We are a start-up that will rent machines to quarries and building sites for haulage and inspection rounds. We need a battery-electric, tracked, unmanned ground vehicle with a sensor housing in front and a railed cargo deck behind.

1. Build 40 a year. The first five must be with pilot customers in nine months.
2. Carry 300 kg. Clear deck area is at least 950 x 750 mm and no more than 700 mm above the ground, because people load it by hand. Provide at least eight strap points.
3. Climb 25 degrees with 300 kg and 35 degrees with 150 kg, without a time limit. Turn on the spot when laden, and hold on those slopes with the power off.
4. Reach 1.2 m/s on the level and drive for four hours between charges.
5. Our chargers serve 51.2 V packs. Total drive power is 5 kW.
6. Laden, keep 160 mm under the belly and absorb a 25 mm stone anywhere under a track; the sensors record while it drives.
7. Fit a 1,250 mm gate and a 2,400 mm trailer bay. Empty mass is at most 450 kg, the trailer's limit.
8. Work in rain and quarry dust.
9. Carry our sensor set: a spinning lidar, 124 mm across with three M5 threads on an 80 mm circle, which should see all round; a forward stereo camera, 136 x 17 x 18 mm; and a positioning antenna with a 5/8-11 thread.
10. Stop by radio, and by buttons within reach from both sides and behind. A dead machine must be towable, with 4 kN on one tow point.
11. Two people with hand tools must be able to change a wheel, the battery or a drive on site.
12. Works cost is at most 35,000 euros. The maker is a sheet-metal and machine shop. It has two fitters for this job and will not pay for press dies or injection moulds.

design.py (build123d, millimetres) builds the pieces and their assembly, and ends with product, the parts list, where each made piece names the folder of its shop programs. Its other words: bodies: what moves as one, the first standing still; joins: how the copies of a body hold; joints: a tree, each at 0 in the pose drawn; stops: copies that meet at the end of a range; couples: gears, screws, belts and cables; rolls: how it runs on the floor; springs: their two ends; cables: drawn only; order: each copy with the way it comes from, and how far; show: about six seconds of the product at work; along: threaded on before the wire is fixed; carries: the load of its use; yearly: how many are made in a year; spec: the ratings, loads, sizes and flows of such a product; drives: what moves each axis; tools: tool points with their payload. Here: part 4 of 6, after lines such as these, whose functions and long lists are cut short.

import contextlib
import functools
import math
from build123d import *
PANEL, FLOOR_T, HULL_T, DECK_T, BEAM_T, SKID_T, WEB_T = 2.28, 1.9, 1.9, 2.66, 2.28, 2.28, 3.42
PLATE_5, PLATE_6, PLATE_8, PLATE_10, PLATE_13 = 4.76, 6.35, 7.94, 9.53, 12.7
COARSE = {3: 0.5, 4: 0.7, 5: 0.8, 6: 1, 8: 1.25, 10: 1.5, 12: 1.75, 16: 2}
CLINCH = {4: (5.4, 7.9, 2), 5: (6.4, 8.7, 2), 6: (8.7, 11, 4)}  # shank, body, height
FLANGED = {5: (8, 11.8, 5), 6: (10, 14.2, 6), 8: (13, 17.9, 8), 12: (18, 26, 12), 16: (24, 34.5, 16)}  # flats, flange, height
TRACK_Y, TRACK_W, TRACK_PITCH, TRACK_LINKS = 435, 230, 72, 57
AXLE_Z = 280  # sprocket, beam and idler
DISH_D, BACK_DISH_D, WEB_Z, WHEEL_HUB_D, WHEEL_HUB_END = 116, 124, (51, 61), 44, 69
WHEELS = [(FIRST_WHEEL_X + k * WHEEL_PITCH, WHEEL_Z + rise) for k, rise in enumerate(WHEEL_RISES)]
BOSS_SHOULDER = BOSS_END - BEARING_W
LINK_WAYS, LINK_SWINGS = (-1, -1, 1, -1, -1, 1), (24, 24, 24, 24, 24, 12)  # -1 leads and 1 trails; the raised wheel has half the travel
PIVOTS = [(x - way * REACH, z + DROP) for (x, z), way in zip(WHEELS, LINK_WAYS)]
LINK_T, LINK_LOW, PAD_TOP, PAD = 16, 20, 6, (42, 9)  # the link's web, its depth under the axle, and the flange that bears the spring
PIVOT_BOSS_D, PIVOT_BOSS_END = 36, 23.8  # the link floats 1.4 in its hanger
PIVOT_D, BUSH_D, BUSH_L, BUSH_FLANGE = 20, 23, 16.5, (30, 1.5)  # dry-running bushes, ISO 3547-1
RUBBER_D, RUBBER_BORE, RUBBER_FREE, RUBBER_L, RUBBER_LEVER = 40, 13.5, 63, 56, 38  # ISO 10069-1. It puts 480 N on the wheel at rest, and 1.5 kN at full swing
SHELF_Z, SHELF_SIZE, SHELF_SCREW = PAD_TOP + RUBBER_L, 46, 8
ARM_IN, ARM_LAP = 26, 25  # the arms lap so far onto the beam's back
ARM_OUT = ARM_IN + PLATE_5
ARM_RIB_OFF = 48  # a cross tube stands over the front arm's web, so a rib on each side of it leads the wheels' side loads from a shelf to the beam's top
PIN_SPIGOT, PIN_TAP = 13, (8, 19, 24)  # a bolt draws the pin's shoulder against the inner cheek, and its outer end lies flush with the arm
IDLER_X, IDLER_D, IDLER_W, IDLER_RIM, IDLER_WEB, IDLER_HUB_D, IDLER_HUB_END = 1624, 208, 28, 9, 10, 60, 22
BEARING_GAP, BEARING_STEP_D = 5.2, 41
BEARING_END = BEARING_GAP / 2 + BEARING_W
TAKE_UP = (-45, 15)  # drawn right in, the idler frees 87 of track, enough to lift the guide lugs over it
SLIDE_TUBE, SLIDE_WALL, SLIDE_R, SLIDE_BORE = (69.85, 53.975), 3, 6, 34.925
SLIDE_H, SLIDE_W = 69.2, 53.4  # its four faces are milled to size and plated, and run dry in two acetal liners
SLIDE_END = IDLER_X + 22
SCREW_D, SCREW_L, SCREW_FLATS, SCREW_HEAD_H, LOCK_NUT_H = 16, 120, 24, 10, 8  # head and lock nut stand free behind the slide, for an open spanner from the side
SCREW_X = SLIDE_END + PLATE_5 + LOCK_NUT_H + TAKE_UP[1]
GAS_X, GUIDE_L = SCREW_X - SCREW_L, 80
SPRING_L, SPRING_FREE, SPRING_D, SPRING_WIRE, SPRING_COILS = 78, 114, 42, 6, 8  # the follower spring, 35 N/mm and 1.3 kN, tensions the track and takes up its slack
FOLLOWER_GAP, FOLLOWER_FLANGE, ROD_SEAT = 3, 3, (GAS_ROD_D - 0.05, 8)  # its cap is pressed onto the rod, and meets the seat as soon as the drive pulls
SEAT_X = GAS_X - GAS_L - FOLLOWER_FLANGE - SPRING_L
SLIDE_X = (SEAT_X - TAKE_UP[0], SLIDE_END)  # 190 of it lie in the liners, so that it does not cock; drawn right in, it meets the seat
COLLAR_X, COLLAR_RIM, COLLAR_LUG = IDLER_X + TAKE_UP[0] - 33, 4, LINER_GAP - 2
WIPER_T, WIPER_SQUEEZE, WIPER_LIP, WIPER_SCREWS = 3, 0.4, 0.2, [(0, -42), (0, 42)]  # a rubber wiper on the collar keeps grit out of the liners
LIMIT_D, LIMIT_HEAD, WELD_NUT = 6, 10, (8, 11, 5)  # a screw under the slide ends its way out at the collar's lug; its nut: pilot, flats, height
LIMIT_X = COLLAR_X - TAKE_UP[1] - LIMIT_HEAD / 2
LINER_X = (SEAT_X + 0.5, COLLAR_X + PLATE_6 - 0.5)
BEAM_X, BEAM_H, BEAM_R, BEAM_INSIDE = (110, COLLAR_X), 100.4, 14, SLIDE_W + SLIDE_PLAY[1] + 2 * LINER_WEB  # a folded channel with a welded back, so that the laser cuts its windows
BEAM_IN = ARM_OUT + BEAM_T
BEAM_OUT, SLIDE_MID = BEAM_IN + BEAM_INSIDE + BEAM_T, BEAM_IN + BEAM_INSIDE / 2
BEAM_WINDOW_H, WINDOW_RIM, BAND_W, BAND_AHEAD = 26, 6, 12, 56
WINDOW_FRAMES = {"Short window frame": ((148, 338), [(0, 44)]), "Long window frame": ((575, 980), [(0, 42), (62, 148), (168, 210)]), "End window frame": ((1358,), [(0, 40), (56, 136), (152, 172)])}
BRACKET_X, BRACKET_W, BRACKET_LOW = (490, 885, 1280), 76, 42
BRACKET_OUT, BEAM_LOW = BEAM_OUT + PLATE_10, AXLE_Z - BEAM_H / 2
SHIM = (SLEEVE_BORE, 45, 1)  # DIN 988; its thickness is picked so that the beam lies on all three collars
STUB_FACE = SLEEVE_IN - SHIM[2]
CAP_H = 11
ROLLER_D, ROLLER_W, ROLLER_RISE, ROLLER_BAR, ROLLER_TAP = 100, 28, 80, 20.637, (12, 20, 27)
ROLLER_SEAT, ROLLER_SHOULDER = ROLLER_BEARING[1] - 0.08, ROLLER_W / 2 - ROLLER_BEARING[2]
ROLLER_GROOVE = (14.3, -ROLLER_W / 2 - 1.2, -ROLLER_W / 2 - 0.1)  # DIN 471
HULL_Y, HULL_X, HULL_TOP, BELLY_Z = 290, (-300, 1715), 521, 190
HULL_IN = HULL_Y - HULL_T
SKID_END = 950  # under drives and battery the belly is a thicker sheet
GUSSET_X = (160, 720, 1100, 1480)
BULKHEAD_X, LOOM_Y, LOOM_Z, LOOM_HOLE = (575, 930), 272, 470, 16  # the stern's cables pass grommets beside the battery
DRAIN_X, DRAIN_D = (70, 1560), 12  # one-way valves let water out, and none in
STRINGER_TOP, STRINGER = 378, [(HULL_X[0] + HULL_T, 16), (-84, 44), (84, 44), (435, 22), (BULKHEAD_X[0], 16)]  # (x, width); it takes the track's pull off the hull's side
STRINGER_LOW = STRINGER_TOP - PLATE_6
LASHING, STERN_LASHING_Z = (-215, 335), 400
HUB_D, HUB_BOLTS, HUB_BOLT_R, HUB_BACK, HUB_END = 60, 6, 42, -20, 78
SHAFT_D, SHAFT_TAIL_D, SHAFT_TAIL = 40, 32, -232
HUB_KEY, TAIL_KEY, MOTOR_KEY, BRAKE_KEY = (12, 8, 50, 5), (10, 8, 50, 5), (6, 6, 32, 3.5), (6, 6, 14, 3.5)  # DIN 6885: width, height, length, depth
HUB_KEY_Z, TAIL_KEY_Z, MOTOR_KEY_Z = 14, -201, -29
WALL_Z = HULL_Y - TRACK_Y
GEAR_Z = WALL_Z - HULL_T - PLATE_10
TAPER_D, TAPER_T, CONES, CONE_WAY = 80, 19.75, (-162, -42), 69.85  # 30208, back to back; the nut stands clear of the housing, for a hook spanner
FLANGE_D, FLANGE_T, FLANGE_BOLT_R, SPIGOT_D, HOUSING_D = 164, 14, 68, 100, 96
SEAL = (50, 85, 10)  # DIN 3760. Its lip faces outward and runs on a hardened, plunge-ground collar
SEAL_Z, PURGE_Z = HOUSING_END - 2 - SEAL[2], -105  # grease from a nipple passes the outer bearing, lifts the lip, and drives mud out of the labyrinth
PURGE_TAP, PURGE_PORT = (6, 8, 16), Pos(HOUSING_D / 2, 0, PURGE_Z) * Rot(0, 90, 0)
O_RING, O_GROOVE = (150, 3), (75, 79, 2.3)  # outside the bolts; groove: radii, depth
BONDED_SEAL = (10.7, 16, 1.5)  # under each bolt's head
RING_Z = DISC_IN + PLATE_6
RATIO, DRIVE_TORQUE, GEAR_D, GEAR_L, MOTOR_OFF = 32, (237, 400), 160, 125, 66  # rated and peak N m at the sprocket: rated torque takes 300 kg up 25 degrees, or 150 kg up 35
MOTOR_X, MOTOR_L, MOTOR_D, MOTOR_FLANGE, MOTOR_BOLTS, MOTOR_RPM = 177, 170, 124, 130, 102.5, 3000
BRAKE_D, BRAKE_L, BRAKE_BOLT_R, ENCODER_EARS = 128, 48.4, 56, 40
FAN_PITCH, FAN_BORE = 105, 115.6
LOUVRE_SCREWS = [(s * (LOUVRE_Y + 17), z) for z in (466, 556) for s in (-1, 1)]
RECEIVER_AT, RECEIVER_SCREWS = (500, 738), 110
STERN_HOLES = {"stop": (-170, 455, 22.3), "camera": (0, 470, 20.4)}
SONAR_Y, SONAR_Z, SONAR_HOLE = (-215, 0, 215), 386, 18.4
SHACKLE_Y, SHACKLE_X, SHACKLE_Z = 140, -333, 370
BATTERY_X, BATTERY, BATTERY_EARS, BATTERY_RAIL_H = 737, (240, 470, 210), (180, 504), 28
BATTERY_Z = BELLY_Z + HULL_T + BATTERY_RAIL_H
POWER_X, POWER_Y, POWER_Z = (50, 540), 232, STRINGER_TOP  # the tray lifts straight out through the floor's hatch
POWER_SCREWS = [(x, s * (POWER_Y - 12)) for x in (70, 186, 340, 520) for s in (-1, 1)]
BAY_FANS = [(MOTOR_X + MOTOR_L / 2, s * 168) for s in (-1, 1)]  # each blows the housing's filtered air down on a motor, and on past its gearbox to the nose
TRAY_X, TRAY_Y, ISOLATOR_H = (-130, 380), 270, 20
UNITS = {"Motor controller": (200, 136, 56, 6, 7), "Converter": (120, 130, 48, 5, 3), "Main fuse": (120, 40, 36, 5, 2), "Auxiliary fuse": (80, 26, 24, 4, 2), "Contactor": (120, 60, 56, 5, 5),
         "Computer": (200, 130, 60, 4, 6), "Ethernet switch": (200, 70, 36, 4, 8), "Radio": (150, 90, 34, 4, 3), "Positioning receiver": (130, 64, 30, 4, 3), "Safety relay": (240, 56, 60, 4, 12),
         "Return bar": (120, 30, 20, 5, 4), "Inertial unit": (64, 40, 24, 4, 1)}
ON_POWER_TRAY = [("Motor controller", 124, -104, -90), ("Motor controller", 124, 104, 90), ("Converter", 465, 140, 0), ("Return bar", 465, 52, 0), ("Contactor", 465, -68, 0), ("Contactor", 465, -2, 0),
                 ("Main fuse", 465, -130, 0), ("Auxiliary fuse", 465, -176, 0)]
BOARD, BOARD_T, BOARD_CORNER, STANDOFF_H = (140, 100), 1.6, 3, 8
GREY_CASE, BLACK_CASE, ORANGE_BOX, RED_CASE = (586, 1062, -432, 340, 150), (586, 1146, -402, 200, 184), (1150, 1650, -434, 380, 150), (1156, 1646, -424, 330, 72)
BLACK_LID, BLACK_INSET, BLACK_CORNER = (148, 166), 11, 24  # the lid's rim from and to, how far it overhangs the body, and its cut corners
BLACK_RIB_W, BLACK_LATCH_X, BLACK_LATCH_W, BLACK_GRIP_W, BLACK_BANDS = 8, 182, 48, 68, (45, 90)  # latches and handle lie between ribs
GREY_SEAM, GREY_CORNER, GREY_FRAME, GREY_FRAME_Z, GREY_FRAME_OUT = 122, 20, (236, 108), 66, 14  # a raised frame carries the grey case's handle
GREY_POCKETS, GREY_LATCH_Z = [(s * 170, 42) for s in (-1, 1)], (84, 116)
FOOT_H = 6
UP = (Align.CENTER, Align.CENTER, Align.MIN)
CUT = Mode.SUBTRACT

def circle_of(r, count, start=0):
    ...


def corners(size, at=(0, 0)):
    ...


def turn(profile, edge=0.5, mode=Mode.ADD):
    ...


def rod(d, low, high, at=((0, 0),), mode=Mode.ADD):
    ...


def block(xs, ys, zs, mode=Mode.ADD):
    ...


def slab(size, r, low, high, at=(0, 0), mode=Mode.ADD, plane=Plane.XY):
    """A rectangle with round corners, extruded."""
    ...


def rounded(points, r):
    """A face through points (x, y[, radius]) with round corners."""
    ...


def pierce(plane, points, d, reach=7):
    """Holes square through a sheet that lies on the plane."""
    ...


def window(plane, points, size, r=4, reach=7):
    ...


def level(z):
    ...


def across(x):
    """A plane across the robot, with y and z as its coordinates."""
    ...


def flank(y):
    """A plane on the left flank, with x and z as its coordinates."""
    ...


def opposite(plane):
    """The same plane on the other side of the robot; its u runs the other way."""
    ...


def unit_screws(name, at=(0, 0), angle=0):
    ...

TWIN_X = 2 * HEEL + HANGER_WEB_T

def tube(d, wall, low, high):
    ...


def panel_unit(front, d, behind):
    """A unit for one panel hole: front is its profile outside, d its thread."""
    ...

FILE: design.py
def make_side_stop():
    """An emergency stop in a low guard, on each flank."""
    with BuildPart() as switch:
        add(panel_unit([(26, 0), (26, 2), (0, 2)], 22, 36))
        slab((38, 58), 10, 0, 12)
        rod(33, 4, 12, mode=CUT)
    return switch.part


def make_side_stop_button():
    with BuildPart() as button:
        turn([(0, 4), (20, 4), (20, 12), (30, 12), (30, 17), (22, 20), (0, 20)], 0)
    return button.part


def make_start_switch():
    return panel_unit([(29.5, 0), (29.5, 10, 1), (23, 10), (23, 9), (0, 9)], 22, 36)


def make_brake_release():
    """The handle of a pull cable: a quarter turn keeps it out for towing, and the brake's switch then holds the stop chain open."""
    with BuildPart() as handle:
        add(panel_unit([(24, 0), (24, 5, 1), (10, 5), (10, 24), (0, 24)], 16, 40))
        slab((64, 14), 6, 24, 38)
    return handle.part


def make_service_socket():
    with BuildPart() as socket:
        add(panel_unit([(26, 0), (26, 2), (0, 2)], 22, 26))
        slab((42, 36), 7, 0, 5)
        slab((28, 22), 5, 5, 13, (2, 0))
    return socket.part


def make_stop_receiver():
    with BuildPart() as receiver:
        slab((76, 140), 6, 0, 34)
        chamfer(receiver.edges().group_by(Axis.Z)[-1], 2)
        slab((44, 84), 20, 34, 35, (-2, 14))
        rod(7, 34, 36, [(s * 30, v) for s in (-1, 1) for v in (-20, 10, 40)])
        rod(12, 0, 8, mode=CUT)  # socket
        rod(5, 0, 12, [(0, s * RECEIVER_SCREWS / 2) for s in (-1, 1)], CUT)
    return receiver.part


# ======== Cargo. Each case has its origin under the middle of its near face, which looks along -y.
def case_size(case):
    return case[1] - case[0], case[3], case[4]


def case_feet(l, w):
    rod(26, 0, FOOT_H, corners((l - 130, w - 90), (0, w / 2)))


def black_plan(less, z):
    l, w, _ = case_size(BLACK_CASE)
    x, y, c = l / 2 - less, w / 2 - less, BLACK_CORNER - 0.5 * less
    half = [(x - c, -y), (x, c - y), (x, y - c), (x - c, y)]
    return Pos(0, w / 2, z) * rounded([*half, *[(-u, -v) for u, v in half]], 8)


def make_black_case():
    l, w, _ = case_size(BLACK_CASE)
    ribs = [s * x for s in (-1, 1) for x in ((BLACK_GRIP_W + BLACK_RIB_W) / 2, *[BLACK_LATCH_X + k * (BLACK_LATCH_W + BLACK_RIB_W) / 2 for k in (-1, 1)])]
    with BuildPart() as case:
        extrude(black_plan(BLACK_INSET, 0), BLACK_LID[0])
        extrude(black_plan(BLACK_INSET - 4, BLACK_BANDS[1]), 2.5, both=True)
        block((ribs[2], ribs[-1]), (BLACK_INSET - 5, w - BLACK_INSET + 5), (BLACK_BANDS[0] - 3, BLACK_BANDS[0] + 3))
        for x in ribs:
            extrude(across(x) * rounded([(BLACK_INSET - 3, 0), (w - BLACK_INSET + 3, 0), (w - 1, BLACK_BANDS[0]), (w - 1, BLACK_LID[0]), (1, BLACK_LID[0]), (1, BLACK_BANDS[0])], 0), BLACK_RIB_W / 2, both=True)
        with Locations(*[(0, w / 2 + s * 44, 0) for s in (-1, 1)]):  # ribs up each end, and a grip between them
            Box(l - BLACK_INSET, BLACK_RIB_W, BLACK_LID[0], align=UP)
        block((3 - l / 2, l / 2 - 3), (w / 2 - 40, w / 2 + 40), (BLACK_LID[0] - 30, BLACK_LID[0] - 20))
    return case.part


def make_black_case_lid():
    l, w, h = case_size(BLACK_CASE)
    slots = [s * x for s in (-1, 1) for x in (BLACK_GRIP_W / 2, *[BLACK_LATCH_X + k * 26 for k in (-1, 0, 1)])]
    with BuildPart() as lid:
        loft([black_plan(0, BLACK_LID[0]), black_plan(0, BLACK_LID[1]), black_plan(5, BLACK_LID[1] + 1), black_plan(18, h)], ruled=True)
        for s in (-1, 1):  # keepers of the latches, and hinges
            block((s * (BLACK_LATCH_X - 42), s * (BLACK_LATCH_X + 42)), (-3, w + 3), (BLACK_LID[0], BLACK_LID[1] - 2))
        with Locations(*[(x, w / 2, BLACK_LID[1] + 4) for x in slots]):
            Box(9, w, h, align=UP, mode=CUT)
        with Locations(*[(s * l / 2, w / 2, BLACK_LID[1] + 4) for s in (-1, 1)]):
            Box(44, 80, h, align=UP, mode=CUT)
    return lid.part


def make_black_case_latch():
    """It swings on a pin between two ribs, and hooks over the lid's keeper."""
    pin, top = BLACK_BANDS[1] + 18, BLACK_LID[1] - 2
    side = [(BLACK_INSET, pin), (-2, pin), (-8, pin + 16), (-8, top + 4), (-0.5, top + 4), (-0.5, top), (-3, top), (-3, BLACK_LID[0] - 2), (BLACK_INSET, BLACK_LID[0] - 8)]
    with BuildPart() as latch:
        extrude(Plane.YZ * rounded(side, 0), BLACK_LATCH_W / 2 - 3, both=True)
        with Locations(Plane.YZ):
            rod(9, -BLACK_LATCH_W / 2, BLACK_LATCH_W / 2, [(2, pin)])
        window(flank(8), [(0, pin + 30)], (BLACK_LATCH_W - 18, 20), 3, 2)
    return latch.part


def make_black_case_handle():
    """It hangs folded down between the middle ribs."""
    z = (BLACK_BANDS[1] + BLACK_LID[0]) / 2
    with BuildPart() as handle:
        slab((BLACK_GRIP_W, 44), 8, -BLACK_INSET, 2, (0, z), plane=Plane.XZ)
        slab((BLACK_GRIP_W - 14, 26), 5, -BLACK_INSET, 2, (0, z), CUT, Plane.XZ)
    return handle.part


def make_grey_case():
    l, w, _ = case_size(GREY_CASE)
    with BuildPart() as case:
        slab((l, w), GREY_CORNER, FOOT_H, GREY_SEAM, (0, w / 2))
        chamfer(case.edges().group_by(Axis.Z)[-1], 2.5)
        slab((l + 8, w + 8), GREY_CORNER + 4, FOOT_H, FOOT_H + 12, (0, w / 2))
        case_feet(l, w)
        with BuildPart() as frame:
            slab(GREY_FRAME, 24, -3, GREY_FRAME_OUT, (0, GREY_FRAME_Z), plane=Plane.XZ)
            chamfer(frame.edges().group_by(Axis.Y)[0], 6)
        window(Plane.XZ, GREY_POCKETS, (88, 38), 10, 45)
        pierce(Plane.XZ, [(GREY_POCKETS[1][0] + 18, GREY_SEAM - 16)], 11, 6)  # pressure valve
    return case.part


def make_grey_case_lid():
    l, w, h = case_size(GREY_CASE)
    with BuildPart() as lid:
        slab((l + 4, w + 4), GREY_CORNER + 2, GREY_SEAM, h, (0, w / 2))
        chamfer(lid.edges().group_by(Axis.Z)[-1], 11)
        for x in (-GREY_FRAME[0] / 2, GREY_FRAME[0] / 2):  # a buttress over each end of the frame
            extrude(across(x) * rounded([(-GREY_FRAME_OUT + 4, GREY_SEAM), (w + 4, GREY_SEAM), (w + 4, h - 12), (w - 8, h), (4, h), (-GREY_FRAME_OUT + 4, h - 14)], 0), 11, both=True)
        with Locations(*[(x, 0, h - 11) for x in (-16, 16)]):
            Box(5, 22, 11, align=UP, mode=CUT)
    return lid.part


def make_grey_case_handle():
    """A loop that lies folded over its plate, with a catch at each side."""
    out, at = GREY_FRAME_OUT, (0, GREY_FRAME_Z + 8)
    with BuildPart() as handle:
        with BuildPart() as loop:
            slab((170, 102), 20, out, out + 12, at, plane=Plane.XZ)
            slab((146, 76), 10, out, out + 12, at, CUT, Plane.XZ)
            chamfer(loop.edges().group_by(Axis.Y)[0], 3)
        slab((128, 56), 6, out, out + 5, at, plane=Plane.XZ)
        slab((150, 10), 3, out, out + 9, (0, at[1] - 6), plane=Plane.XZ)
        slab((44, 12), 3, out + 2, out + 5, (0, at[1] + 16), CUT, Plane.XZ)
        for s in (-1, 1):
            slab((28, 40), 6, out, out + 6, (s * 96, GREY_FRAME_Z - 12), plane=Plane.XZ)
    return handle.part


def make_grey_case_latch():
    """A clasp round the front corner, and the lever that draws it tight."""
    l, w, _ = case_size(GREY_CASE)
    (low, high), x = GREY_LATCH_Z, -l / 2
    with BuildPart() as latch:
        slab((l + 18, w + 18), GREY_CORNER + 9, low - 12, high, (0, w / 2))
        extrude(Plane.XZ * rounded([(x - 9, low - 12), (x + 96, low - 12), (x + 96, low - 4), (x + 20, low - 4), (x + 20, high - 12), (x + 6, high), (x - 9, high)], 0), 70, both=True, mode=Mode.INTERSECT)
        slab((76, 18), 6, 0, 13, (x + 68, low + 4), plane=Plane.XZ)
        with Locations(Plane.XZ):
            rod(18, 0, 16, [(x + 36, low + 9)])
        slab((l, w), GREY_CORNER, 0, high, (0, w / 2), CUT)
    return latch.part


def make_tool_box():
    l, w, h = case_size(ORANGE_BOX)
    with BuildPart() as box:
        slab((w - 2, h - FOOT_H), 12, -l / 2, l / 2, (w / 2 + 1, (h + FOOT_H) / 2), plane=Plane.YZ)
        case_feet(l, w)
    return box.part


def make_tool_box_door():
    l, w, h = case_size(ORANGE_BOX)
    with BuildPart() as door:
        slab((l - 4, h - 18), 3, -2, 2, (0, h / 2 + 5), plane=Plane.XZ)
        with Locations(Plane.XZ):
            rod(8, 2, 4, [*corners((l - 30, h - 42), (0, h / 2 + 5)), (0, h - 16)])
        block((-l / 2 + 2, l / 2 - 2), (-5, -2), (14, 20))
    return door.part


def make_red_case():
    l, w, h = case_size(RED_CASE)
    with BuildPart() as case:
        slab((l, w), 40, 2, h, (0, w / 2))
        fillet(case.edges().group_by(Axis.Z)[-1], 26)
        slab((l + 4, w + 4), 42, 16, 22, (0, w / 2))
    return case.part


def make_red_case_straps():
    l, w, h = case_size(RED_CASE)
    with BuildPart() as straps:
        for x in (-140, 110):
            extrude(across(x) * rounded([(-6, 0, 2), (w + 6, 0, 2), (w + 6, h + 4), (-6, h + 4)], 30), 32)
            slab((44, 46), 8, 6, 14, (x + 16, 32), plane=Plane.XZ)  # buckle
        extrude(across(-150) * rounded([(-2, 2, 0), (w + 2, 2, 0), (w + 2, h), (-2, h)], 26), 300, mode=CUT)
        slab((230, 16), 7, 8, 22, (0, 28), plane=Plane.XZ)  # handle
    return straps.part


# ======== Standard parts
def hexagon(flats, low, high, mode=Mode.ADD):
    with BuildSketch(level(low)) as outline:
        RegularPolygon(flats / 2, 6, major_radius=False)
    extrude(outline.sketch, high - low, mode=mode)


def make_cap_screw(d, length):
    head, key = {3: (5.5, 2.5), 4: (7, 3), 5: (8.5, 4), 6: (10, 5), 8: (13, 6), 10: (16, 8), 16: (24, 14)}[d]
    with BuildPart() as screw:
        turn([(0, -length), (d, -length, d / 10), (d, 0), (head, 0, 0), (head, d, d / 10), (0, d)])
        hexagon(key, d / 2, d, CUT)
    return screw.part


def make_button_screw(d, length):
    head, h, key = {4: (7.6, 2.2, 2.5), 5: (9.5, 2.75, 3), 6: (10.5, 3.3, 4), 8: (14, 4.4, 5)}[d]
    with BuildPart() as screw:
        turn([(0, -length), (d, -length, d / 10), (d, 0), (head, 0), (head, 0.15 * h), (0.86 * head, 0.55 * h), (1.25 * key, h), (0, h)], 0)
        hexagon(key, 0.35 * h, h, CUT)
    return screw.part


def make_tapping_screw(d, length):
    with BuildPart() as screw:
        turn([(0, -length), (d, -length, d / 4), (d, 0), (8, 0), (8, 3, 1), (0, 3)], 0)
        with Locations((0, 0, 3)):
            Box(4, 1, 3, mode=CUT)
            Box(1, 4, 3, mode=CUT)
    return screw.part


def make_flange_bolt(d, length):
    flats, flange, h = FLANGED[d]
    with BuildPart() as bolt:
        turn([(0, -length), (d, -length, d / 10), (d, 0), (flange, 0), (flange, 0.15 * d), (flats, 0.3 * d), (0, 0.3 * d)], 0)
        hexagon(flats, 0, 0.9 * h)
    return bolt.part


def make_flange_nut(d):
    flats, flange, h = FLANGED[d]
    with BuildPart() as nut:
        turn([(0, 0), (flange, 0), (flange, 0.16 * d), (flats, 0.33 * d), (0, 0.33 * d)], 0)
        hexagon(flats, 0, h)
        rod(d, 0, h, mode=CUT)
    return nut.part


def make_hexagon_screw(d, length, flats, h):
    with BuildPart() as screw:
        turn([(0, -length), (d, -length, d / 10), (d, 0), (0, 0)], 0)
        hexagon(flats, 0, h)
    return screw.part


def make_grease_nipple():
    with BuildPart() as nipple:
        turn([(2, -5.5), (6, -5.5, 0.6), (6, 3), (4.9, 4.4), (4.9, 5.8), (6.5, 6.8), (6.5, 7.9), (3.2, 10.5), (0, 10.5), (0, 3), (2, 3)], 0)
        hexagon(7, 0, 3)
        rod(2, 0, 3, mode=CUT)
    return nipple.part


def make_thin_nut(d, flats, h):
    with BuildPart() as nut:
        hexagon(flats, 0, h)
        rod(d, 0, h, mode=CUT)
    return nut.part


def make_shaft_nut():
    with BuildPart() as nut:
        turn([(SHAFT_D, 0), (50, 0), (58, 2.5), (58, 9), (SHAFT_D, 9)], 0)
        with PolarLocations(29, 4):
            Box(5, 6, 20, mode=CUT)
    return nut.part


def make_clinch_nut(d):
    shank, body, h = CLINCH[d]
    with BuildPart() as nut:
        turn([(d, -0.9), (shank, -0.9), (shank, 0), (body, 0), (body, h), (d, h)], 0)
    return nut.part


def make_clinch_stud():
    with BuildPart() as stud:
        turn([(0, 0), (5, 0), (5, 12, 0.6), (0, 12)], 0)
    return stud.part


def make_board_standoff():
    with BuildPart() as standoff:
        hexagon(5.5, 0, STANDOFF_H)
        rod(3, -6, 0)
        rod(3, 2, STANDOFF_H, mode=CUT)
    return standoff.part


def make_bulkhead_grommet():
    """Its conical lip is pushed in from one side."""
    with BuildPart() as grommet:
        turn([(12, 2), (21, 2, 0.8), (21, 0), (LOOM_HOLE, 0), (LOOM_HOLE, -2), (LOOM_HOLE + 2.4, -2), (LOOM_HOLE - 1, -5), (12, -5)], 0)
    return grommet.part


def make_drain_valve():
    """Its umbrella lies under the belly and covers the ways round its stem, which are not drawn."""
    with BuildPart() as valve:
        turn([(0, -SKID_T - 2.5), (12, -SKID_T - 2), (22, -SKID_T - 0.6), (22, -SKID_T), (DRAIN_D, -SKID_T), (DRAIN_D, 0), (DRAIN_D + 2, 0), (DRAIN_D - 1, 3), (8, 3), (8, -SKID_T), (0, -SKID_T)], 0)
    return valve.part


def make_shim_ring():
    return tube(SHIM[1], (SHIM[1] - SHIM[0]) / 2, 0, SHIM[2])


def make_bonded_seal():
    """As tightened, with its lip flush with its steel ring."""
    return tube(BONDED_SEAL[1], (BONDED_SEAL[1] - BONDED_SEAL[0]) / 2, 0, BONDED_SEAL[2])


def make_weld_nut(d):
    pilot, flats, h = WELD_NUT
    with BuildPart() as nut:
        hexagon(flats, 0, h)
        rod(pilot - 0.1, -0.9, 0)
        rod(d, -0.9, h, mode=CUT)
    return nut.part


def make_rubber_spring():
    """As fitted, 7 shorter than it is free."""
    return tube(RUBBER_D, (RUBBER_D - RUBBER_BORE) / 2, 0, RUBBER_L)


def make_rubber_mount():
    with BuildPart() as mount:
        turn([(0, -10), (6, -10), (6, 0), (25, 0), (25, ISOLATOR_H), (6, ISOLATOR_H), (6, ISOLATOR_H - 7), (0, ISOLATOR_H - 7)], 0)
    return mount.part


def make_bearing_inner_ring(bore, shoulder, w):
    return tube(shoulder, (shoulder - bore) / 2, 0, w)


def make_bearing_outer_ring(d, shoulder, w):
    """With its balls and seals. shoulder: the inner ring's outside."""
    seal = 0.85 * d
    with BuildPart() as ring:
        turn([(shoulder + 0.2, 0.3), (seal, 0.3), (seal, 0), (d, 0, 0.6), (d, w, 0.6), (seal, w), (seal, w - 0.3), (shoulder + 0.2, w - 0.3)], 0)
    return ring.part


def make_taper_cup():
    with BuildPart() as cup:
        turn([(64.7, 0), (TAPER_D, 0, 1), (TAPER_D, 16), (72.6, 16)], 0)
    return cup.part


def make_taper_cone():
    """With its rollers and cage."""
    with BuildPart() as cone:
        turn([(SHAFT_D, 1.75), (51, 1.75), (51, 4), (65.6, 2.2), (72.2, 15.6), (60, 17), (60, TAPER_T), (SHAFT_D, TAPER_T, 1)], 0)
    return cone.part


def make_shaft_seal():
    bore, d, w = SEAL
    with BuildPart() as seal:
        turn([(bore, 0), (d + 0.04, 0, 0.8), (d + 0.04, w), (d - 6, w), (d - 6, 2.5), (bore + 8, 2.5), (bore + 8, w - 1), (bore + 2, w - 1), (bore, w - 3), (bore + 2, 2.5), (bore, 1)], 0)
    return seal.part


def make_flange_o_ring():
    with BuildPart() as ring:
        Torus((O_RING[0] + O_RING[1]) / 2, O_RING[1] / 2)
    return ring.part


def make_pivot_bush():
    with BuildPart() as bush:
        turn([(PIVOT_D, BUSH_FLANGE[1] - BUSH_L), (BUSH_D, BUSH_FLANGE[1] - BUSH_L, 0.5), (BUSH_D, 0), (BUSH_FLANGE[0], 0), BUSH_FLANGE, (PIVOT_D, BUSH_FLANGE[1])], 0)
    return bush.part


def make_shaft_circlip(groove, t, lug, back, hole, lug_w, gap):
    inner, aside = groove / 2, gap / 2 + lug_w / 2
    down = math.sqrt((inner + lug - hole) ** 2 - aside**2)
    with BuildPart() as clip:
        with BuildSketch() as flat:
            with Locations((0, 0.2 * back)):
                Circle(inner + 0.8 * back)
            with Locations((-aside, -0.6 * inner), (aside, -0.6 * inner)):
                Rectangle(lug_w, inner + lug, align=(Align.CENTER, Align.MAX))
            Circle(inner + lug, mode=Mode.INTERSECT)
            Circle(inner, mode=CUT)
            Rectangle(gap, inner + 2 * lug, align=(Align.CENTER, Align.MAX), mode=CUT)
            fillet(flat.vertices(), 0.15 * back)
            with Locations((-aside, -down), (aside, -down)):
                Circle(hole / 2, mode=CUT)  # for the pliers
        extrude(amount=t)
    return clip.part


def make_bore_circlip(groove, t, lug, back, hole, gap):
    outer, aside = groove / 2, gap / 2 + hole
    reach = outer - lug + hole
    lean = math.asin(aside / reach)
    with BuildPart() as clip:
        with BuildSketch() as flat:
            Circle(outer + back)
            with Locations((0, -0.2 * back)):
                Circle(outer - 0.8 * back, mode=CUT)
            with Locations(Rot(0, 0, math.degrees(lean)) * Pos(-gap / 4, -outer)):
                Rectangle(2 * hole + gap / 2, 2 * lug)
            mirror(about=Plane.YZ)
            Circle(outer, mode=Mode.INTERSECT)
            Rectangle(gap, 2 * outer, align=(Align.CENTER, Align.MAX), mode=CUT)
            fillet(flat.vertices(), 0.2 * back)
            with Locations(*[(s * aside, -reach * math.cos(lean)) for s in (-1, 1)]):
                Circle(hole / 2, mode=CUT)  # for the pliers
        extrude(amount=t)
    return clip.part


def make_key(key):
    with BuildPart() as bar:
        with BuildSketch():
            SlotOverall(key[2], key[0])
        extrude(amount=key[1])
    return bar.part


# ======== Where each copy goes, what holds it, and in which order it is put there
places, bodies, joins, order = {}, {"chassis": []}, [], []
joints, couples, stops, drives, springs = [], [], [], [], []
benches = [order]
ABOVE, BELOW, AHEAD, ASTERN = (0, 0, 1), (0, 0, -1), (-1, 0, 0), (1, 0, 0)
FLIP, UPRIGHT, HERE = Rot(180, 0, 0), Rot(90, 0, 0), Location()
SIDES = {"left": -1, "right": 1}
HANGERS = [("First hanger", "Hanger web", "Hanger cheek", (0,)), ("Front arm", "Front web", "Front cheek", (1, 2)),
           ("Middle arm", "Hanger web", "Hanger cheek", (3,)), ("Rear arm", "Hanger web", "Rear cheek", (4, 5))]  # outer plate, web, inner plate, and the links between them
THROUGH_TOP = {"travel": 180, "then": [[0, 0, 400]]}  # from a wall toward the middle of the housing, and up out of it


def copy_of(piece, at, body="chassis"):
    places.setdefault(piece, []).append(at)
    name = f"{piece}-{len(places[piece])}"
    bodies.setdefault(body, []).append(name)
    return name


def heading(at, way):
    """way: a direction, or 1 or -1 along the copy's own z."""
    return [round(v, 5) for v in (way if isinstance(way, (tuple, Vector)) else at.z_axis.direction * way)]


def fit(piece, spots, way=1, travel=60, body="chassis", then=(), **holds):
    """Puts copies of a piece in their spots. then: further moves on the way out. holds: weld=, press=, ... name the copies that they are joined to."""
    names, steps = [], {}
    for at in spots if isinstance(spots, list) else [spots]:
        names.append(copy_of(piece, at, body))
        steps.setdefault(tuple(heading(at, way)), []).append(names[-1])
        joins.extend([names[-1], other, kind] for kind, others in holds.items() for other in (others if isinstance(others, list) else [others]))
    for come, put in steps.items():
        benches[-1].append({"put": put, **({"path": [[v * travel for v in come], *then]} if then else {"from": list(come), "travel": travel})})
    return names if isinstance(spots, list) else names[0]


def fit_unit(parts, way=1, travel=60):
    """The parts (piece, place[, body]) of one bought unit go in together."""
    names = [copy_of(*part) for part in parts]
    benches[-1].append({"put": names, "from": heading(parts[0][1], way), "travel": travel})
    return names


@contextlib.contextmanager
def bench(name, way=None, travel=100, path=None):
    """What is fitted inside is built aside, and then goes in as one."""
    benches.append([])
    yield
    steps = benches.pop()
    benches[-1] += [{"group": name, "steps": steps}, {"put": ["@" + name], **({"path": path} if path else {"from": heading(HERE, way), "travel": travel})}]


def screw(kind, d, length, spots, body="chassis", **way):
    """A screw that has no locking patch or lock nut goes in with medium threadlocker, which is not listed as a join."""
    return fit(f"{kind} M{d}x{length}", spots, body=body, **{"travel": length + 4} | way)


def on(plane, points, out=0, flip=False):
    base = plane.location if isinstance(plane, Plane) else plane
    return [base * Pos(u, v, out) * (FLIP if flip else HERE) for u, v in points]


def clinch(d, plane, points, sheet, out=0):
    fit(f"Clinch nut M{d}", on(plane, points, out, True), travel=8, press=sheet)


def handed(plane, s, points=()):
    """A plane of the left side and points on it, for side s."""
    return (plane, list(points)) if s < 0 else (opposite(plane), [(-u, v) for u, v in points])


def panel_mount(piece, plane, points, nut, thickness=PANEL, out=0, **way):
    names = fit(piece, on(plane, points, out))
    fit(nut, on(plane, points, out - thickness, True), **way)
    return names


def outward(s, x, z, out=0):
    return Pos(x, s * (TRACK_Y + out), z) * Rot(-90 * s, 0, 0)


def hinge(name, parent, at, **more):
    axis = more.pop("axis", [0, -1, 0])
    joints.append({"name": name, "type": "hinge", "on": parent, "moves": name, "at": list(at.position), "axis": axis, **more})


def key_place(key, d, z):
    return Plane((0, d / 2 - key[3], z), (0, 0, 1), (0, 1, 0)).location


def ball_bearing(at, inner, outer, kind="Bearing"):
    return fit_unit([(f"{kind} inner ring", at, inner), (f"{kind} outer ring", at, outer)], 1, 70)

def build_hull():
    """Steel is MIG welded and aluminium TIG welded, in jigs. Clinch nuts go into the bare sheet, and are plugged for coating."""
    belly = fit("Belly plate", HERE, ABOVE)
    skid = fit("Belly skid", Pos(0, 0, BELLY_Z + HULL_T), ABOVE, weld=belly)
    nose = fit("Nose plate", HERE, AHEAD, weld=skid)
    clinch(5, Plane((HULL_X[0], 0, 0), (0, 1, 0), (-1, 0, 0)), [(y, -z) for y, z in LOUVRE_SCREWS[:2]], nose, -HULL_T)
    for s in SIDES.values():
        with bench(f"battery rail {s + 1}", ABOVE, 350):
            rail = fit("Battery rail", Pos(BATTERY_X, s * BATTERY_EARS[1] / 2, BELLY_Z + HULL_T), weld=skid)
            clinch(6, level(BATTERY_Z - HULL_T), [p for p in corners(BATTERY_EARS, (BATTERY_X, 0)) if p[1] * s > 0], rail)
    walls = fit("Bulkhead", [across(x).location for x in BULKHEAD_X], ABOVE, 350, weld=skid)
    webs = [fit("Cross web", across(x).location, ABOVE, 350, weld=skid if x < SKID_END else belly) for x in BRACKET_X]
    bow = fit("Bow frame", Pos(HULL_X[0] + HULL_T, 0, STRINGER_LOW), ASTERN, 80, weld=nose)
    sides = []
    for s in SIDES.values():
        side = fit("Hull side", Pos(0, s * (HULL_Y - HULL_T / 2), 0) * UPRIGHT, (0, s, 0), weld=[belly, skid, nose, bow, *walls, *webs])
        doubler = fit("Drive doubler", Pos(0, s * (HULL_IN - PLATE_10 / 2), AXLE_Z) * UPRIGHT, (0, -s, 0), 30, weld=[side, skid, nose])
        fit("Hull stringer", Pos(0, s * HULL_IN, STRINGER_TOP - PLATE_6 / 2) * (FLIP if s > 0 else HERE), ABOVE, 160, weld=[side, doubler, bow, walls[0]])
        fit("Hull ledge", Pos(0, s * HULL_Y, HULL_TOP - PLATE_6 / 2) * (HERE if s > 0 else FLIP), (0, s, 0), weld=side)
        fit("Deck gusset", [Plane((x, s * HULL_Y, HULL_TOP), (0, s, 0), (s, 0, 0)).location for x in GUSSET_X], (0, s, 0), weld=side)
        fit("Lashing eye", Plane((LASHING[0], s * HULL_Y, LASHING[1]), (s * 0.707, 0, -s * 0.707), (0.707, 0, 0.707)).location, (0, s, 0), weld=side)
        fit("Lashing eye", Plane((HULL_X[1], s * (HULL_IN - PLATE_10 / 2), STERN_LASHING_Z), ABOVE, (0, 1, 0)).location, ASTERN, weld=belly)
        fit("Tow lug", Pos(SHACKLE_X, s * SHACKLE_Y, SHACKLE_Z) * UPRIGHT, AHEAD, weld=nose)
        sides.append(side)
    for x, web in zip(BRACKET_X, webs):
        rings = [fit("Tube doubler", outward(s, x, AXLE_Z, WALL_Z), weld=side) for s, side in zip(SIDES.values(), sides)]
        cross = fit("Cross tube", Pos(x, 0, AXLE_Z) * UPRIGHT, 1, 800, weld=[*sides, *rings, web])
        fit("Stub axle", [outward(s, x, AXLE_Z) for s in SIDES.values()], weld=cross)
    return walls, (skid, belly)


def build_drive(side, s):
    at, turning, rotor = outward(s, 0, AXLE_Z), f"{side} sprocket", f"{side} motor"
    with bench(f"{side} final drive", (0, s, 0), 120):
        clocked = at * Rot(0, 0, -30 * s)  # the nipple points aft and up
        housing = fit("Bearing housing", clocked)
        fit("Grease nipple", clocked * PURGE_PORT, 1, 20)
        cones = [at * Pos(0, 0, CONES[0] + TAPER_T) * FLIP, at * Pos(0, 0, CONES[1] - TAPER_T)]
        fit("Taper bearing cup", cones, press=housing)
        with bench(f"{side} shaft", (0, s, 0), 220):
            shaft = fit("Drive shaft", at, body=turning)
            fit("Taper bearing cone", cones[1], -1, 200, turning, press=shaft)
        fit("Taper bearing cone", cones[0], 1, 120, turning, press=shaft)
        fit("Shaft nut", at * Pos(0, 0, CONES[0]) * FLIP, 1, 100, turning)
        fit("Shaft seal", at * Pos(0, 0, SEAL_Z), 1, 120, press=housing)
        fit("Flange O ring", at * Pos(0, 0, WALL_Z + O_GROOVE[2] - O_RING[1] / 2 + 0.35), -1, 100)
        fit("Key 10x8x50", at * key_place(TAIL_KEY, SHAFT_TAIL_D, TAIL_KEY_Z), 1, 20, turning)
        fit("Key 12x8x50", at * key_place(HUB_KEY, SHAFT_D, HUB_KEY_Z), 1, 20, turning)
    motor = Plane((MOTOR_X, s * (TRACK_Y + GEAR_Z - MOTOR_OFF), AXLE_Z), (0, 0, s), ASTERN).location
    brake, encoder = motor * Pos(0, 0, MOTOR_L), motor * Pos(0, 0, MOTOR_L + BRAKE_L)
    with bench(f"{side} gear motor", path=[[0, -s * 85, 0], [0, 0, 350]]):
        _, output, gears = fit_unit([("Gearbox", at * Pos(0, 0, GEAR_Z)), ("Gearbox output", at * Pos(0, 0, GEAR_Z), turning), ("Gearbox input", motor, rotor)])
        with bench(f"{side} motor", ASTERN, 70):
            by = fit_unit([("Motor", motor), ("Motor rotor", motor, rotor)])
            fit("Key 6x6x32", motor * key_place(MOTOR_KEY, 22, MOTOR_KEY_Z), 1, 70, rotor)
            fit("Key 6x6x14", motor * key_place(BRAKE_KEY, 20, MOTOR_L + 10), 1, 70, rotor)
        screw("Cap screw", 8, 25, on(motor, corners((MOTOR_BOLTS, MOTOR_BOLTS)), 12))
        fit_unit([("Brake", brake), ("Brake disc", brake, rotor)], 1, 90)
        screw("Cap screw", 6, 60, on(brake, circle_of(BRAKE_BOLT_R, 3, 30), BRAKE_L))
        joins.append([fit_unit([("Encoder", encoder), ("Encoder disc", encoder, rotor)])[1], by[1], "clamp"])
        screw("Cap screw", 4, 10, on(encoder, circle_of(ENCODER_EARS, 2), 2))
    fit("Bonded seal", on(at, circle_of(FLANGE_BOLT_R, 6), WALL_Z + FLANGE_T), 1, 20)
    screw("Cap screw", 10, 40, on(at, circle_of(FLANGE_BOLT_R, 6), WALL_Z + FLANGE_T + BONDED_SEAL[2]))  # they draw housing, hull and gearbox together; the gearbox's face has flange sealant
    fit("Sprocket hub", at, 1, 120, turning)
    sprocket = fit("Sprocket", at, 1, 100, turning)
    for piece in ("Sprocket drum", "Sprocket disc", "Clamp ring"):
        fit(piece, at, 1, 90, turning)
    screw("Cap screw", 10, 90, on(at, circle_of(HUB_BOLT_R, HUB_BOLTS), RING_Z + 4), turning)
    fit("Boss cap", at * Pos(0, 0, HUB_END), body=turning)
    screw("Flange bolt", 16, 40, at * Pos(0, 0, HUB_END + CAP_H), turning)
    hinge(turning, "chassis", at)
    hinge(rotor, "chassis", motor, axis=[1, 0, 0])
    couples.append({"follows": rotor, "drive": turning, "ratio": RATIO * s, "between": [gears, output], "unit": True})
    drives.append({"joint": turning, "by": by, "rated": DRIVE_TORQUE[0], "peak": DRIVE_TORQUE[1], "speed": round(6 * MOTOR_RPM / RATIO), "brake": True})
    return sprocket


def build_tensioner(side, s, in_beam, collar, seat):
    follower, recoil, slide, idler, turning, locking = (f"{side} {name}" for name in ("follower", "recoil", "idler slide", "idler", "tensioner", "lock nut"))
    along = lambda x: Plane((x, s * (TRACK_Y + SLIDE_MID), AXLE_Z), ABOVE, ASTERN).location
    at, under = outward(s, IDLER_X, AXLE_Z), Pos(LIMIT_X, s * (TRACK_Y + SLIDE_MID), AXLE_Z - SLIDE_H / 2)
    wiper_plate = in_beam(COLLAR_X + PLATE_6 + WIPER_T - WIPER_SQUEEZE)
    fit("Slide liner", [outward(s, LINER_X[0], AXLE_Z, BEAM_IN), outward(s, LINER_X[0], AXLE_Z, BEAM_OUT - BEAM_T) * FLIP], ASTERN, 250)
    with bench(f"{side} tensioner", ASTERN, 280):
        arm = fit("Idler slide", Pos(0, s * (TRACK_Y + SLIDE_MID), AXLE_Z) * UPRIGHT, body=slide)
        fit("Weld nut M6", under * Pos(0, 0, SLIDE_WALL - (SLIDE_TUBE[0] - SLIDE_H) / 2), 1, 3, slide, [[150, 0, 0]], weld=arm)
        axle = fit("Idler axle", at, 1, 150, slide, weld=arm)
        end = fit("Slide cap", along(SLIDE_END), body=slide, weld=arm)
        fit("Wiper plate", wiper_plate, -1, 240)
        fit("Slide wiper", in_beam(COLLAR_X + PLATE_6), -1, 240)
        with bench(f"{side} tension screw", ASTERN, 130):
            spindle = fit("Tension screw", along(SCREW_X), body=turning)
            lock = fit("Lock nut M16", along(SLIDE_END + PLATE_5), -1, 120, locking)
        with bench(f"{side} recoil spring", AHEAD, 220):
            cylinder, plunger = fit_unit([("Recoil spring", along(GAS_X) * FLIP, recoil), ("Recoil spring rod", along(GAS_X) * FLIP, follower)])
            fit("Spring guide", along(GAS_X) * FLIP, -1, 100, recoil, glue=cylinder)
            cap = fit("Follower cap", along(SEAT_X), -1, 80, follower, press=plunger)
        spring = fit("Follower spring", along(SEAT_X), -1, 90)
    screw("Button screw", 5, 10, on(wiper_plate, WIPER_SCREWS, DECK_T))
    limit = screw("Cap screw", LIMIT_D, 10, under * FLIP, slide, travel=40)  # both springs are slack until the tension screw is run in against the track
    with bench(f"{side} idler", (0, -s, 0), 70):
        wheel = fit("Idler", at, body=idler)
        for z in (-BEARING_END, BEARING_GAP / 2):
            joins.append([ball_bearing(at * Pos(0, 0, z), slide, idler)[1], wheel, "press"])
            if z < 0:
                fit("Bearing spacer", at * Pos(0, 0, -BEARING_GAP / 2), body=slide)
        fit("Circlip 47", at * Pos(0, 0, BEARING_END + 0.05), body=idler, snap=wheel)
    fit("Bearing spacer", at * Pos(0, 0, -BEARING_END - BEARING_GAP), -1, body=slide)
    fit("Flange nut M16", at * Pos(0, 0, -BEARING_END - BEARING_GAP) * FLIP, body=slide)
    pitch, aft = COARSE[SCREW_D], [1, 0, 0]
    backed_off = {locking: 360 * TAKE_UP[1] / pitch}
    hinge(follower, "chassis", along(SEAT_X + SPRING_L), axis=aft, type="slide", range=[-FOLLOWER_GAP, TAKE_UP[1]])
    hinge(recoil, follower, along(GAS_X), axis=aft, type="slide", range=[TAKE_UP[0], 0], holds_by=[cylinder, plunger])
    hinge(turning, recoil, along(SCREW_X), axis=aft, range=[-360 * t / pitch for t in TAKE_UP[::-1]], after=backed_off)
    hinge(locking, turning, along(SCREW_X), axis=aft, type="screw", pitch=pitch, range=[0, backed_off[locking]])
    hinge(slide, recoil, along(SLIDE_X[0]), axis=aft, type="slide", range=list(TAKE_UP), after=backed_off)
    hinge(idler, slide, at)
    couples.append({"follows": slide, "drive": turning, "ratio": -pitch / 360, "between": [axle, spindle]})
    springs.append({"copy": spring, "from": ["chassis", list(along(SEAT_X).position)], "to": [follower, list(along(SEAT_X + SPRING_L).position)]})
    stops.extend({"joint": joint, "at": value, "between": pair} for joint, value, pair in (
        (follower, -FOLLOWER_GAP, [cap, seat]), (follower, TAKE_UP[1], [limit, collar]), (recoil, TAKE_UP[0], [arm, seat]), (recoil, 0, [cylinder, plunger]),
        (slide, TAKE_UP[0], [arm, seat]), (slide, TAKE_UP[1], [limit, collar]), (locking, 0, [lock, end]), (locking, backed_off[locking], [lock, spindle])))
    return wheel


def build_roller(side, s, k):
    at, body = outward(s, BRACKET_X[k], AXLE_Z + ROLLER_RISE), f"{side} roller {k + 1}"
    with bench(body, ABOVE, 80):
        axle = fit("Roller axle", at)
        with bench(f"{body} wheel", (0, -s, 0), 60):
            roller = fit("Carrier roller", at, body=body)
            for turned in (HERE, FLIP):
                joins.append([ball_bearing(at * turned * Pos(0, 0, ROLLER_SHOULDER), "chassis", body, "Roller bearing")[1], roller, "press"])
                if turned is HERE:
                    fit("Roller spacer", at, -1)
        fit("Circlip 15", at * Pos(0, 0, ROLLER_GROOVE[1] + 0.05), -1, 20, snap=axle)
    screw("Flange bolt", ROLLER_TAP[0], 25, at * Pos(0, 0, BRACKET_OUT))
    hinge(body, "chassis", at)
    return body, roller


def link_place(s, n):
    """On the pivot, with x toward the wheel and y up."""
    return Plane((PIVOTS[n][0], s * TRACK_Y, PIVOTS[n][1]), (LINK_WAYS[n], 0, 0), (0, -LINK_WAYS[n], 0)).location


def build_track_frame(side, s):
    plate = lambda x, z, out: Pos(x, s * (TRACK_Y + out), z) * UPRIGHT
    in_beam = lambda x: Plane((x, s * (TRACK_Y + SLIDE_MID), AXLE_Z), (0, s, 0), ASTERN).location
    inward, out, hangers = (0, -s, 0), (0, s, 0), {}
    fit("Shim ring", [outward(s, x, AXLE_Z, STUB_FACE) for x in BRACKET_X], 1, 90)
    with bench(f"{side} track frame", out, 160):
        beam = fit("Side beam", outward(s, 0, AXLE_Z))
        fit("Beam cap", in_beam(BEAM_X[0] + BEAM_T), inward, weld=beam)
        seat = fit("Spring seat", in_beam(SEAT_X - PLATE_8 / 2), inward, weld=beam)
        back = fit("Beam back", plate(0, AXLE_Z, ARM_OUT + BEAM_T / 2), inward, weld=[beam, seat])
        collar = fit("Beam collar", in_beam(COLLAR_X + PLATE_6 / 2), ASTERN, weld=[beam, back])
        for name, (starts, _) in WINDOW_FRAMES.items():
            fit(name, [plate(x, AXLE_Z, BEAM_OUT + HULL_T / 2) for x in starts], out, weld=beam)
        fit("Beam band", [outward(s, x, AXLE_Z) for x in (BEAM_X[0] + BAND_W, *[x - BAND_AHEAD for x in BRACKET_X])], out, 80, weld=beam)
        fit("Bracket sleeve", [outward(s, x, AXLE_Z) for x in BRACKET_X], 1, 160, weld=[beam, back])
        fit("Beam bracket", [plate(x, AXLE_Z, BEAM_OUT + PLATE_10 / 2) for x in BRACKET_X], out, weld=beam)
        for arm, web, cheek, links in HANGERS:
            x, z = PIVOTS[links[0]]
            outer = fit(arm, plate(x, z, ARM_IN + PLATE_5 / 2), inward, 80, weld=back)
            crosswise = lambda aft: Plane((x + TWIN_X / 2 + aft, s * TRACK_Y, z), out, (s, 0, 0)).location
            between = fit(web, crosswise(0), inward, 80, weld=outer if arm == "Front arm" else [outer, back])
            shelves = fit("Stop plate", [link_place(s, n) * Pos(RUBBER_LEVER, SHELF_Z) * Rot(-90, 0, 0) for n in links], inward, weld=outer)
            if arm == "Front arm":
                for n, shelf in zip(links, shelves):
                    fit("Arm rib", crosswise(LINK_WAYS[n] * ARM_RIB_OFF), inward, 80, weld=[outer, shelf])
            fit(cheek, plate(x, z, -ARM_IN - WEB_T / 2), inward, weld=[between, *shelves])
            hangers |= {n: (outer, between) for n in links}
        screw("Cap screw", SHELF_SCREW, 10, [link_place(s, n) * Pos(RUBBER_LEVER, SHELF_Z) * UPRIGHT for n in hangers])
        riders = [build_roller(side, s, k) for k in range(len(BRACKET_X))]
        riders.append((f"{side} idler", build_tensioner(side, s, in_beam, collar, seat)))
        fit("Drain valve", [Pos(LIMIT_X, s * (TRACK_Y + SLIDE_MID), AXLE_Z) * turned * Pos(0, 0, BEAM_T - BEAM_H / 2) for turned in (HERE, FLIP)], -1, 20, snap=beam)
    fit("Boss cap", [outward(s, x, AXLE_Z, BRACKET_OUT) for x in BRACKET_X])
    screw("Flange bolt", 16, 40, [outward(s, x, AXLE_Z, BRACKET_OUT + CAP_H) for x in BRACKET_X])
    return riders, hangers


def build_road_wheel(side, s, n, arm, web):
    """The link goes up into its hanger on a jack, which squeezes the spring until the pin slides in."""
    body, wheel, swing = f"{side} link {n + 1}", f"{side} wheel {n + 1}", LINK_SWINGS[n]
    pivot, at = link_place(s, n), outward(s, *WHEELS[n])
    pad = pivot * Pos(RUBBER_LEVER, PAD_TOP) * Rot(-90, 0, 0)
    spring = fit("Rubber spring", pad, BELOW, 120)
    with bench(body, BELOW, 150):
        link = fit("Swing link", pivot, body=body)
        fit("Pivot bush", [pivot * turned * Pos(0, 0, PIVOT_BOSS_END) for turned in (HERE, FLIP)], 1, 30, body, press=link)
        with bench(f"{wheel} axle", (0, s, 0), 150):
            axle = fit("Wheel axle", at, body=wheel)
            bearings = [ball_bearing(at * Pos(0, 0, BOSS_SHOULDER), wheel, body)]
        bearings.append(ball_bearing(at * FLIP * Pos(0, 0, BOSS_SHOULDER), wheel, body))
        for inner, outer in bearings:
            joins.extend([[inner, axle, "press"], [outer, link, "press"]])  # the outer rings are a J7 push fit, and each shoulder holds the axle one way
        for half, turned in ((1, HERE), (-1, FLIP)):
            with bench(f"{wheel} half {half + 1}", (0, s * half, 0), 80):
                rim = fit("Road wheel", at * turned, body=wheel)
                tyre = fit("Tyre", at * turned, body=wheel, overmould=rim)
                fit("Wheel sleeve", at * turned, -1, 40, wheel, press=rim)
            fit("Flange nut M16", at * turned * Pos(0, 0, WHEEL_HUB_END), 1, 30, wheel)
    fit("Pivot pin", outward(s, *PIVOTS[n]), 1, 110)
    screw("Flange bolt", PIN_TAP[0], 16, outward(s, *PIVOTS[n], -ARM_IN - WEB_T) * FLIP)
    hinge(body, "chassis", pivot, axis=[0, -LINK_WAYS[n], 0], range=[0, swing])
    hinge(wheel, body, at)
    springs.append({"copy": spring, "from": ["chassis", list((pad * Pos(0, 0, RUBBER_L)).position)], "to": [body, list(pad.position)]})
    stops.extend([{"joint": body, "at": 0, "between": [link, web]}, {"joint": body, "at": swing, "between": [link, web if swing == LINK_SWINGS[0] else arm]}])
    return wheel, tyre


def build_side(side, s, track):
    sprocket = build_drive(side, s)
    riders, hangers = build_track_frame(side, s)
    riders += [build_road_wheel(side, s, n, *hanger) for n, hanger in hangers.items()]
    couples.extend({"follows": body, "drive": f"{side} sprocket", "between": [wheel, sprocket], "belt": track} for body, wheel in riders)


def fit_on_tray(units, z):
    for name, x, y, angle in units:
        d = UNITS[name][3]
        fit(name, Pos(x, y, z) * Rot(0, 0, angle), 1, 160)
        screw("Cap screw", d, 10, on(level(z + 4), unit_screws(name, (x, y), angle)))


def build_hull_electrics(bulkheads, bottom):
    for x, plate, t in zip(DRAIN_X, bottom, (SKID_T, HULL_T)):
        fit("Drain valve", Pos(x, 0, BELLY_Z + HULL_T + SKID_T - t), -1, 20, snap=plate)
    for x, wall in zip(BULKHEAD_X, bulkheads):
        fit("Bulkhead grommet", on(across(x + HULL_T), [(s * LOOM_Y, LOOM_Z) for s in SIDES.values()]), 1, 20, snap=wall)
    front, stern = Plane((HULL_X[0], 0, 0), (0, -1, 0), AHEAD), across(HULL_X[1])
    for wall in (front, stern):
        panel_mount("Ultrasonic head", wall, [(y, SONAR_Z) for y in SONAR_Y], "Panel nut M18", HULL_T)
    panel_mount("Stop button", stern, [STERN_HOLES["stop"][:2]], "Panel nut M22", HULL_T)
    panel_mount("Rear camera", stern, [STERN_HOLES["camera"][:2]], "Panel nut M20", HULL_T)
    fit("Battery", Pos(BATTERY_X, 0, BATTERY_Z), 1, 320)
    screw("Flange bolt", 6, 10, on(level(BATTERY_Z + 4), corners(BATTERY_EARS, (BATTERY_X, 0))))  # for a socket on an extension
    fit("Power tray", Pos(0, 0, POWER_Z), 1, 160)
    screw("Cap screw", 6, 12, on(level(POWER_Z + PLATE_6), POWER_SCREWS))
    fit_on_tray(ON_POWER_TRAY, POWER_Z + PLATE_6)
    for at in on(level(POWER_Z + PLATE_6 + 25), BAY_FANS):
        fit("Fan", at * Rot(0, 0, 90) * FLIP, ABOVE)
        screw("Cap screw", 4, 30, on(at, corners((FAN_PITCH, FAN_PITCH))))


def past_cowl(spot):
    """The way in to a spot on the floor that the cowl overhangs."""
    return {"travel": 150, "then": [[0, -math.copysign(120, spot[1]), 0], [0, 0, 300]]}
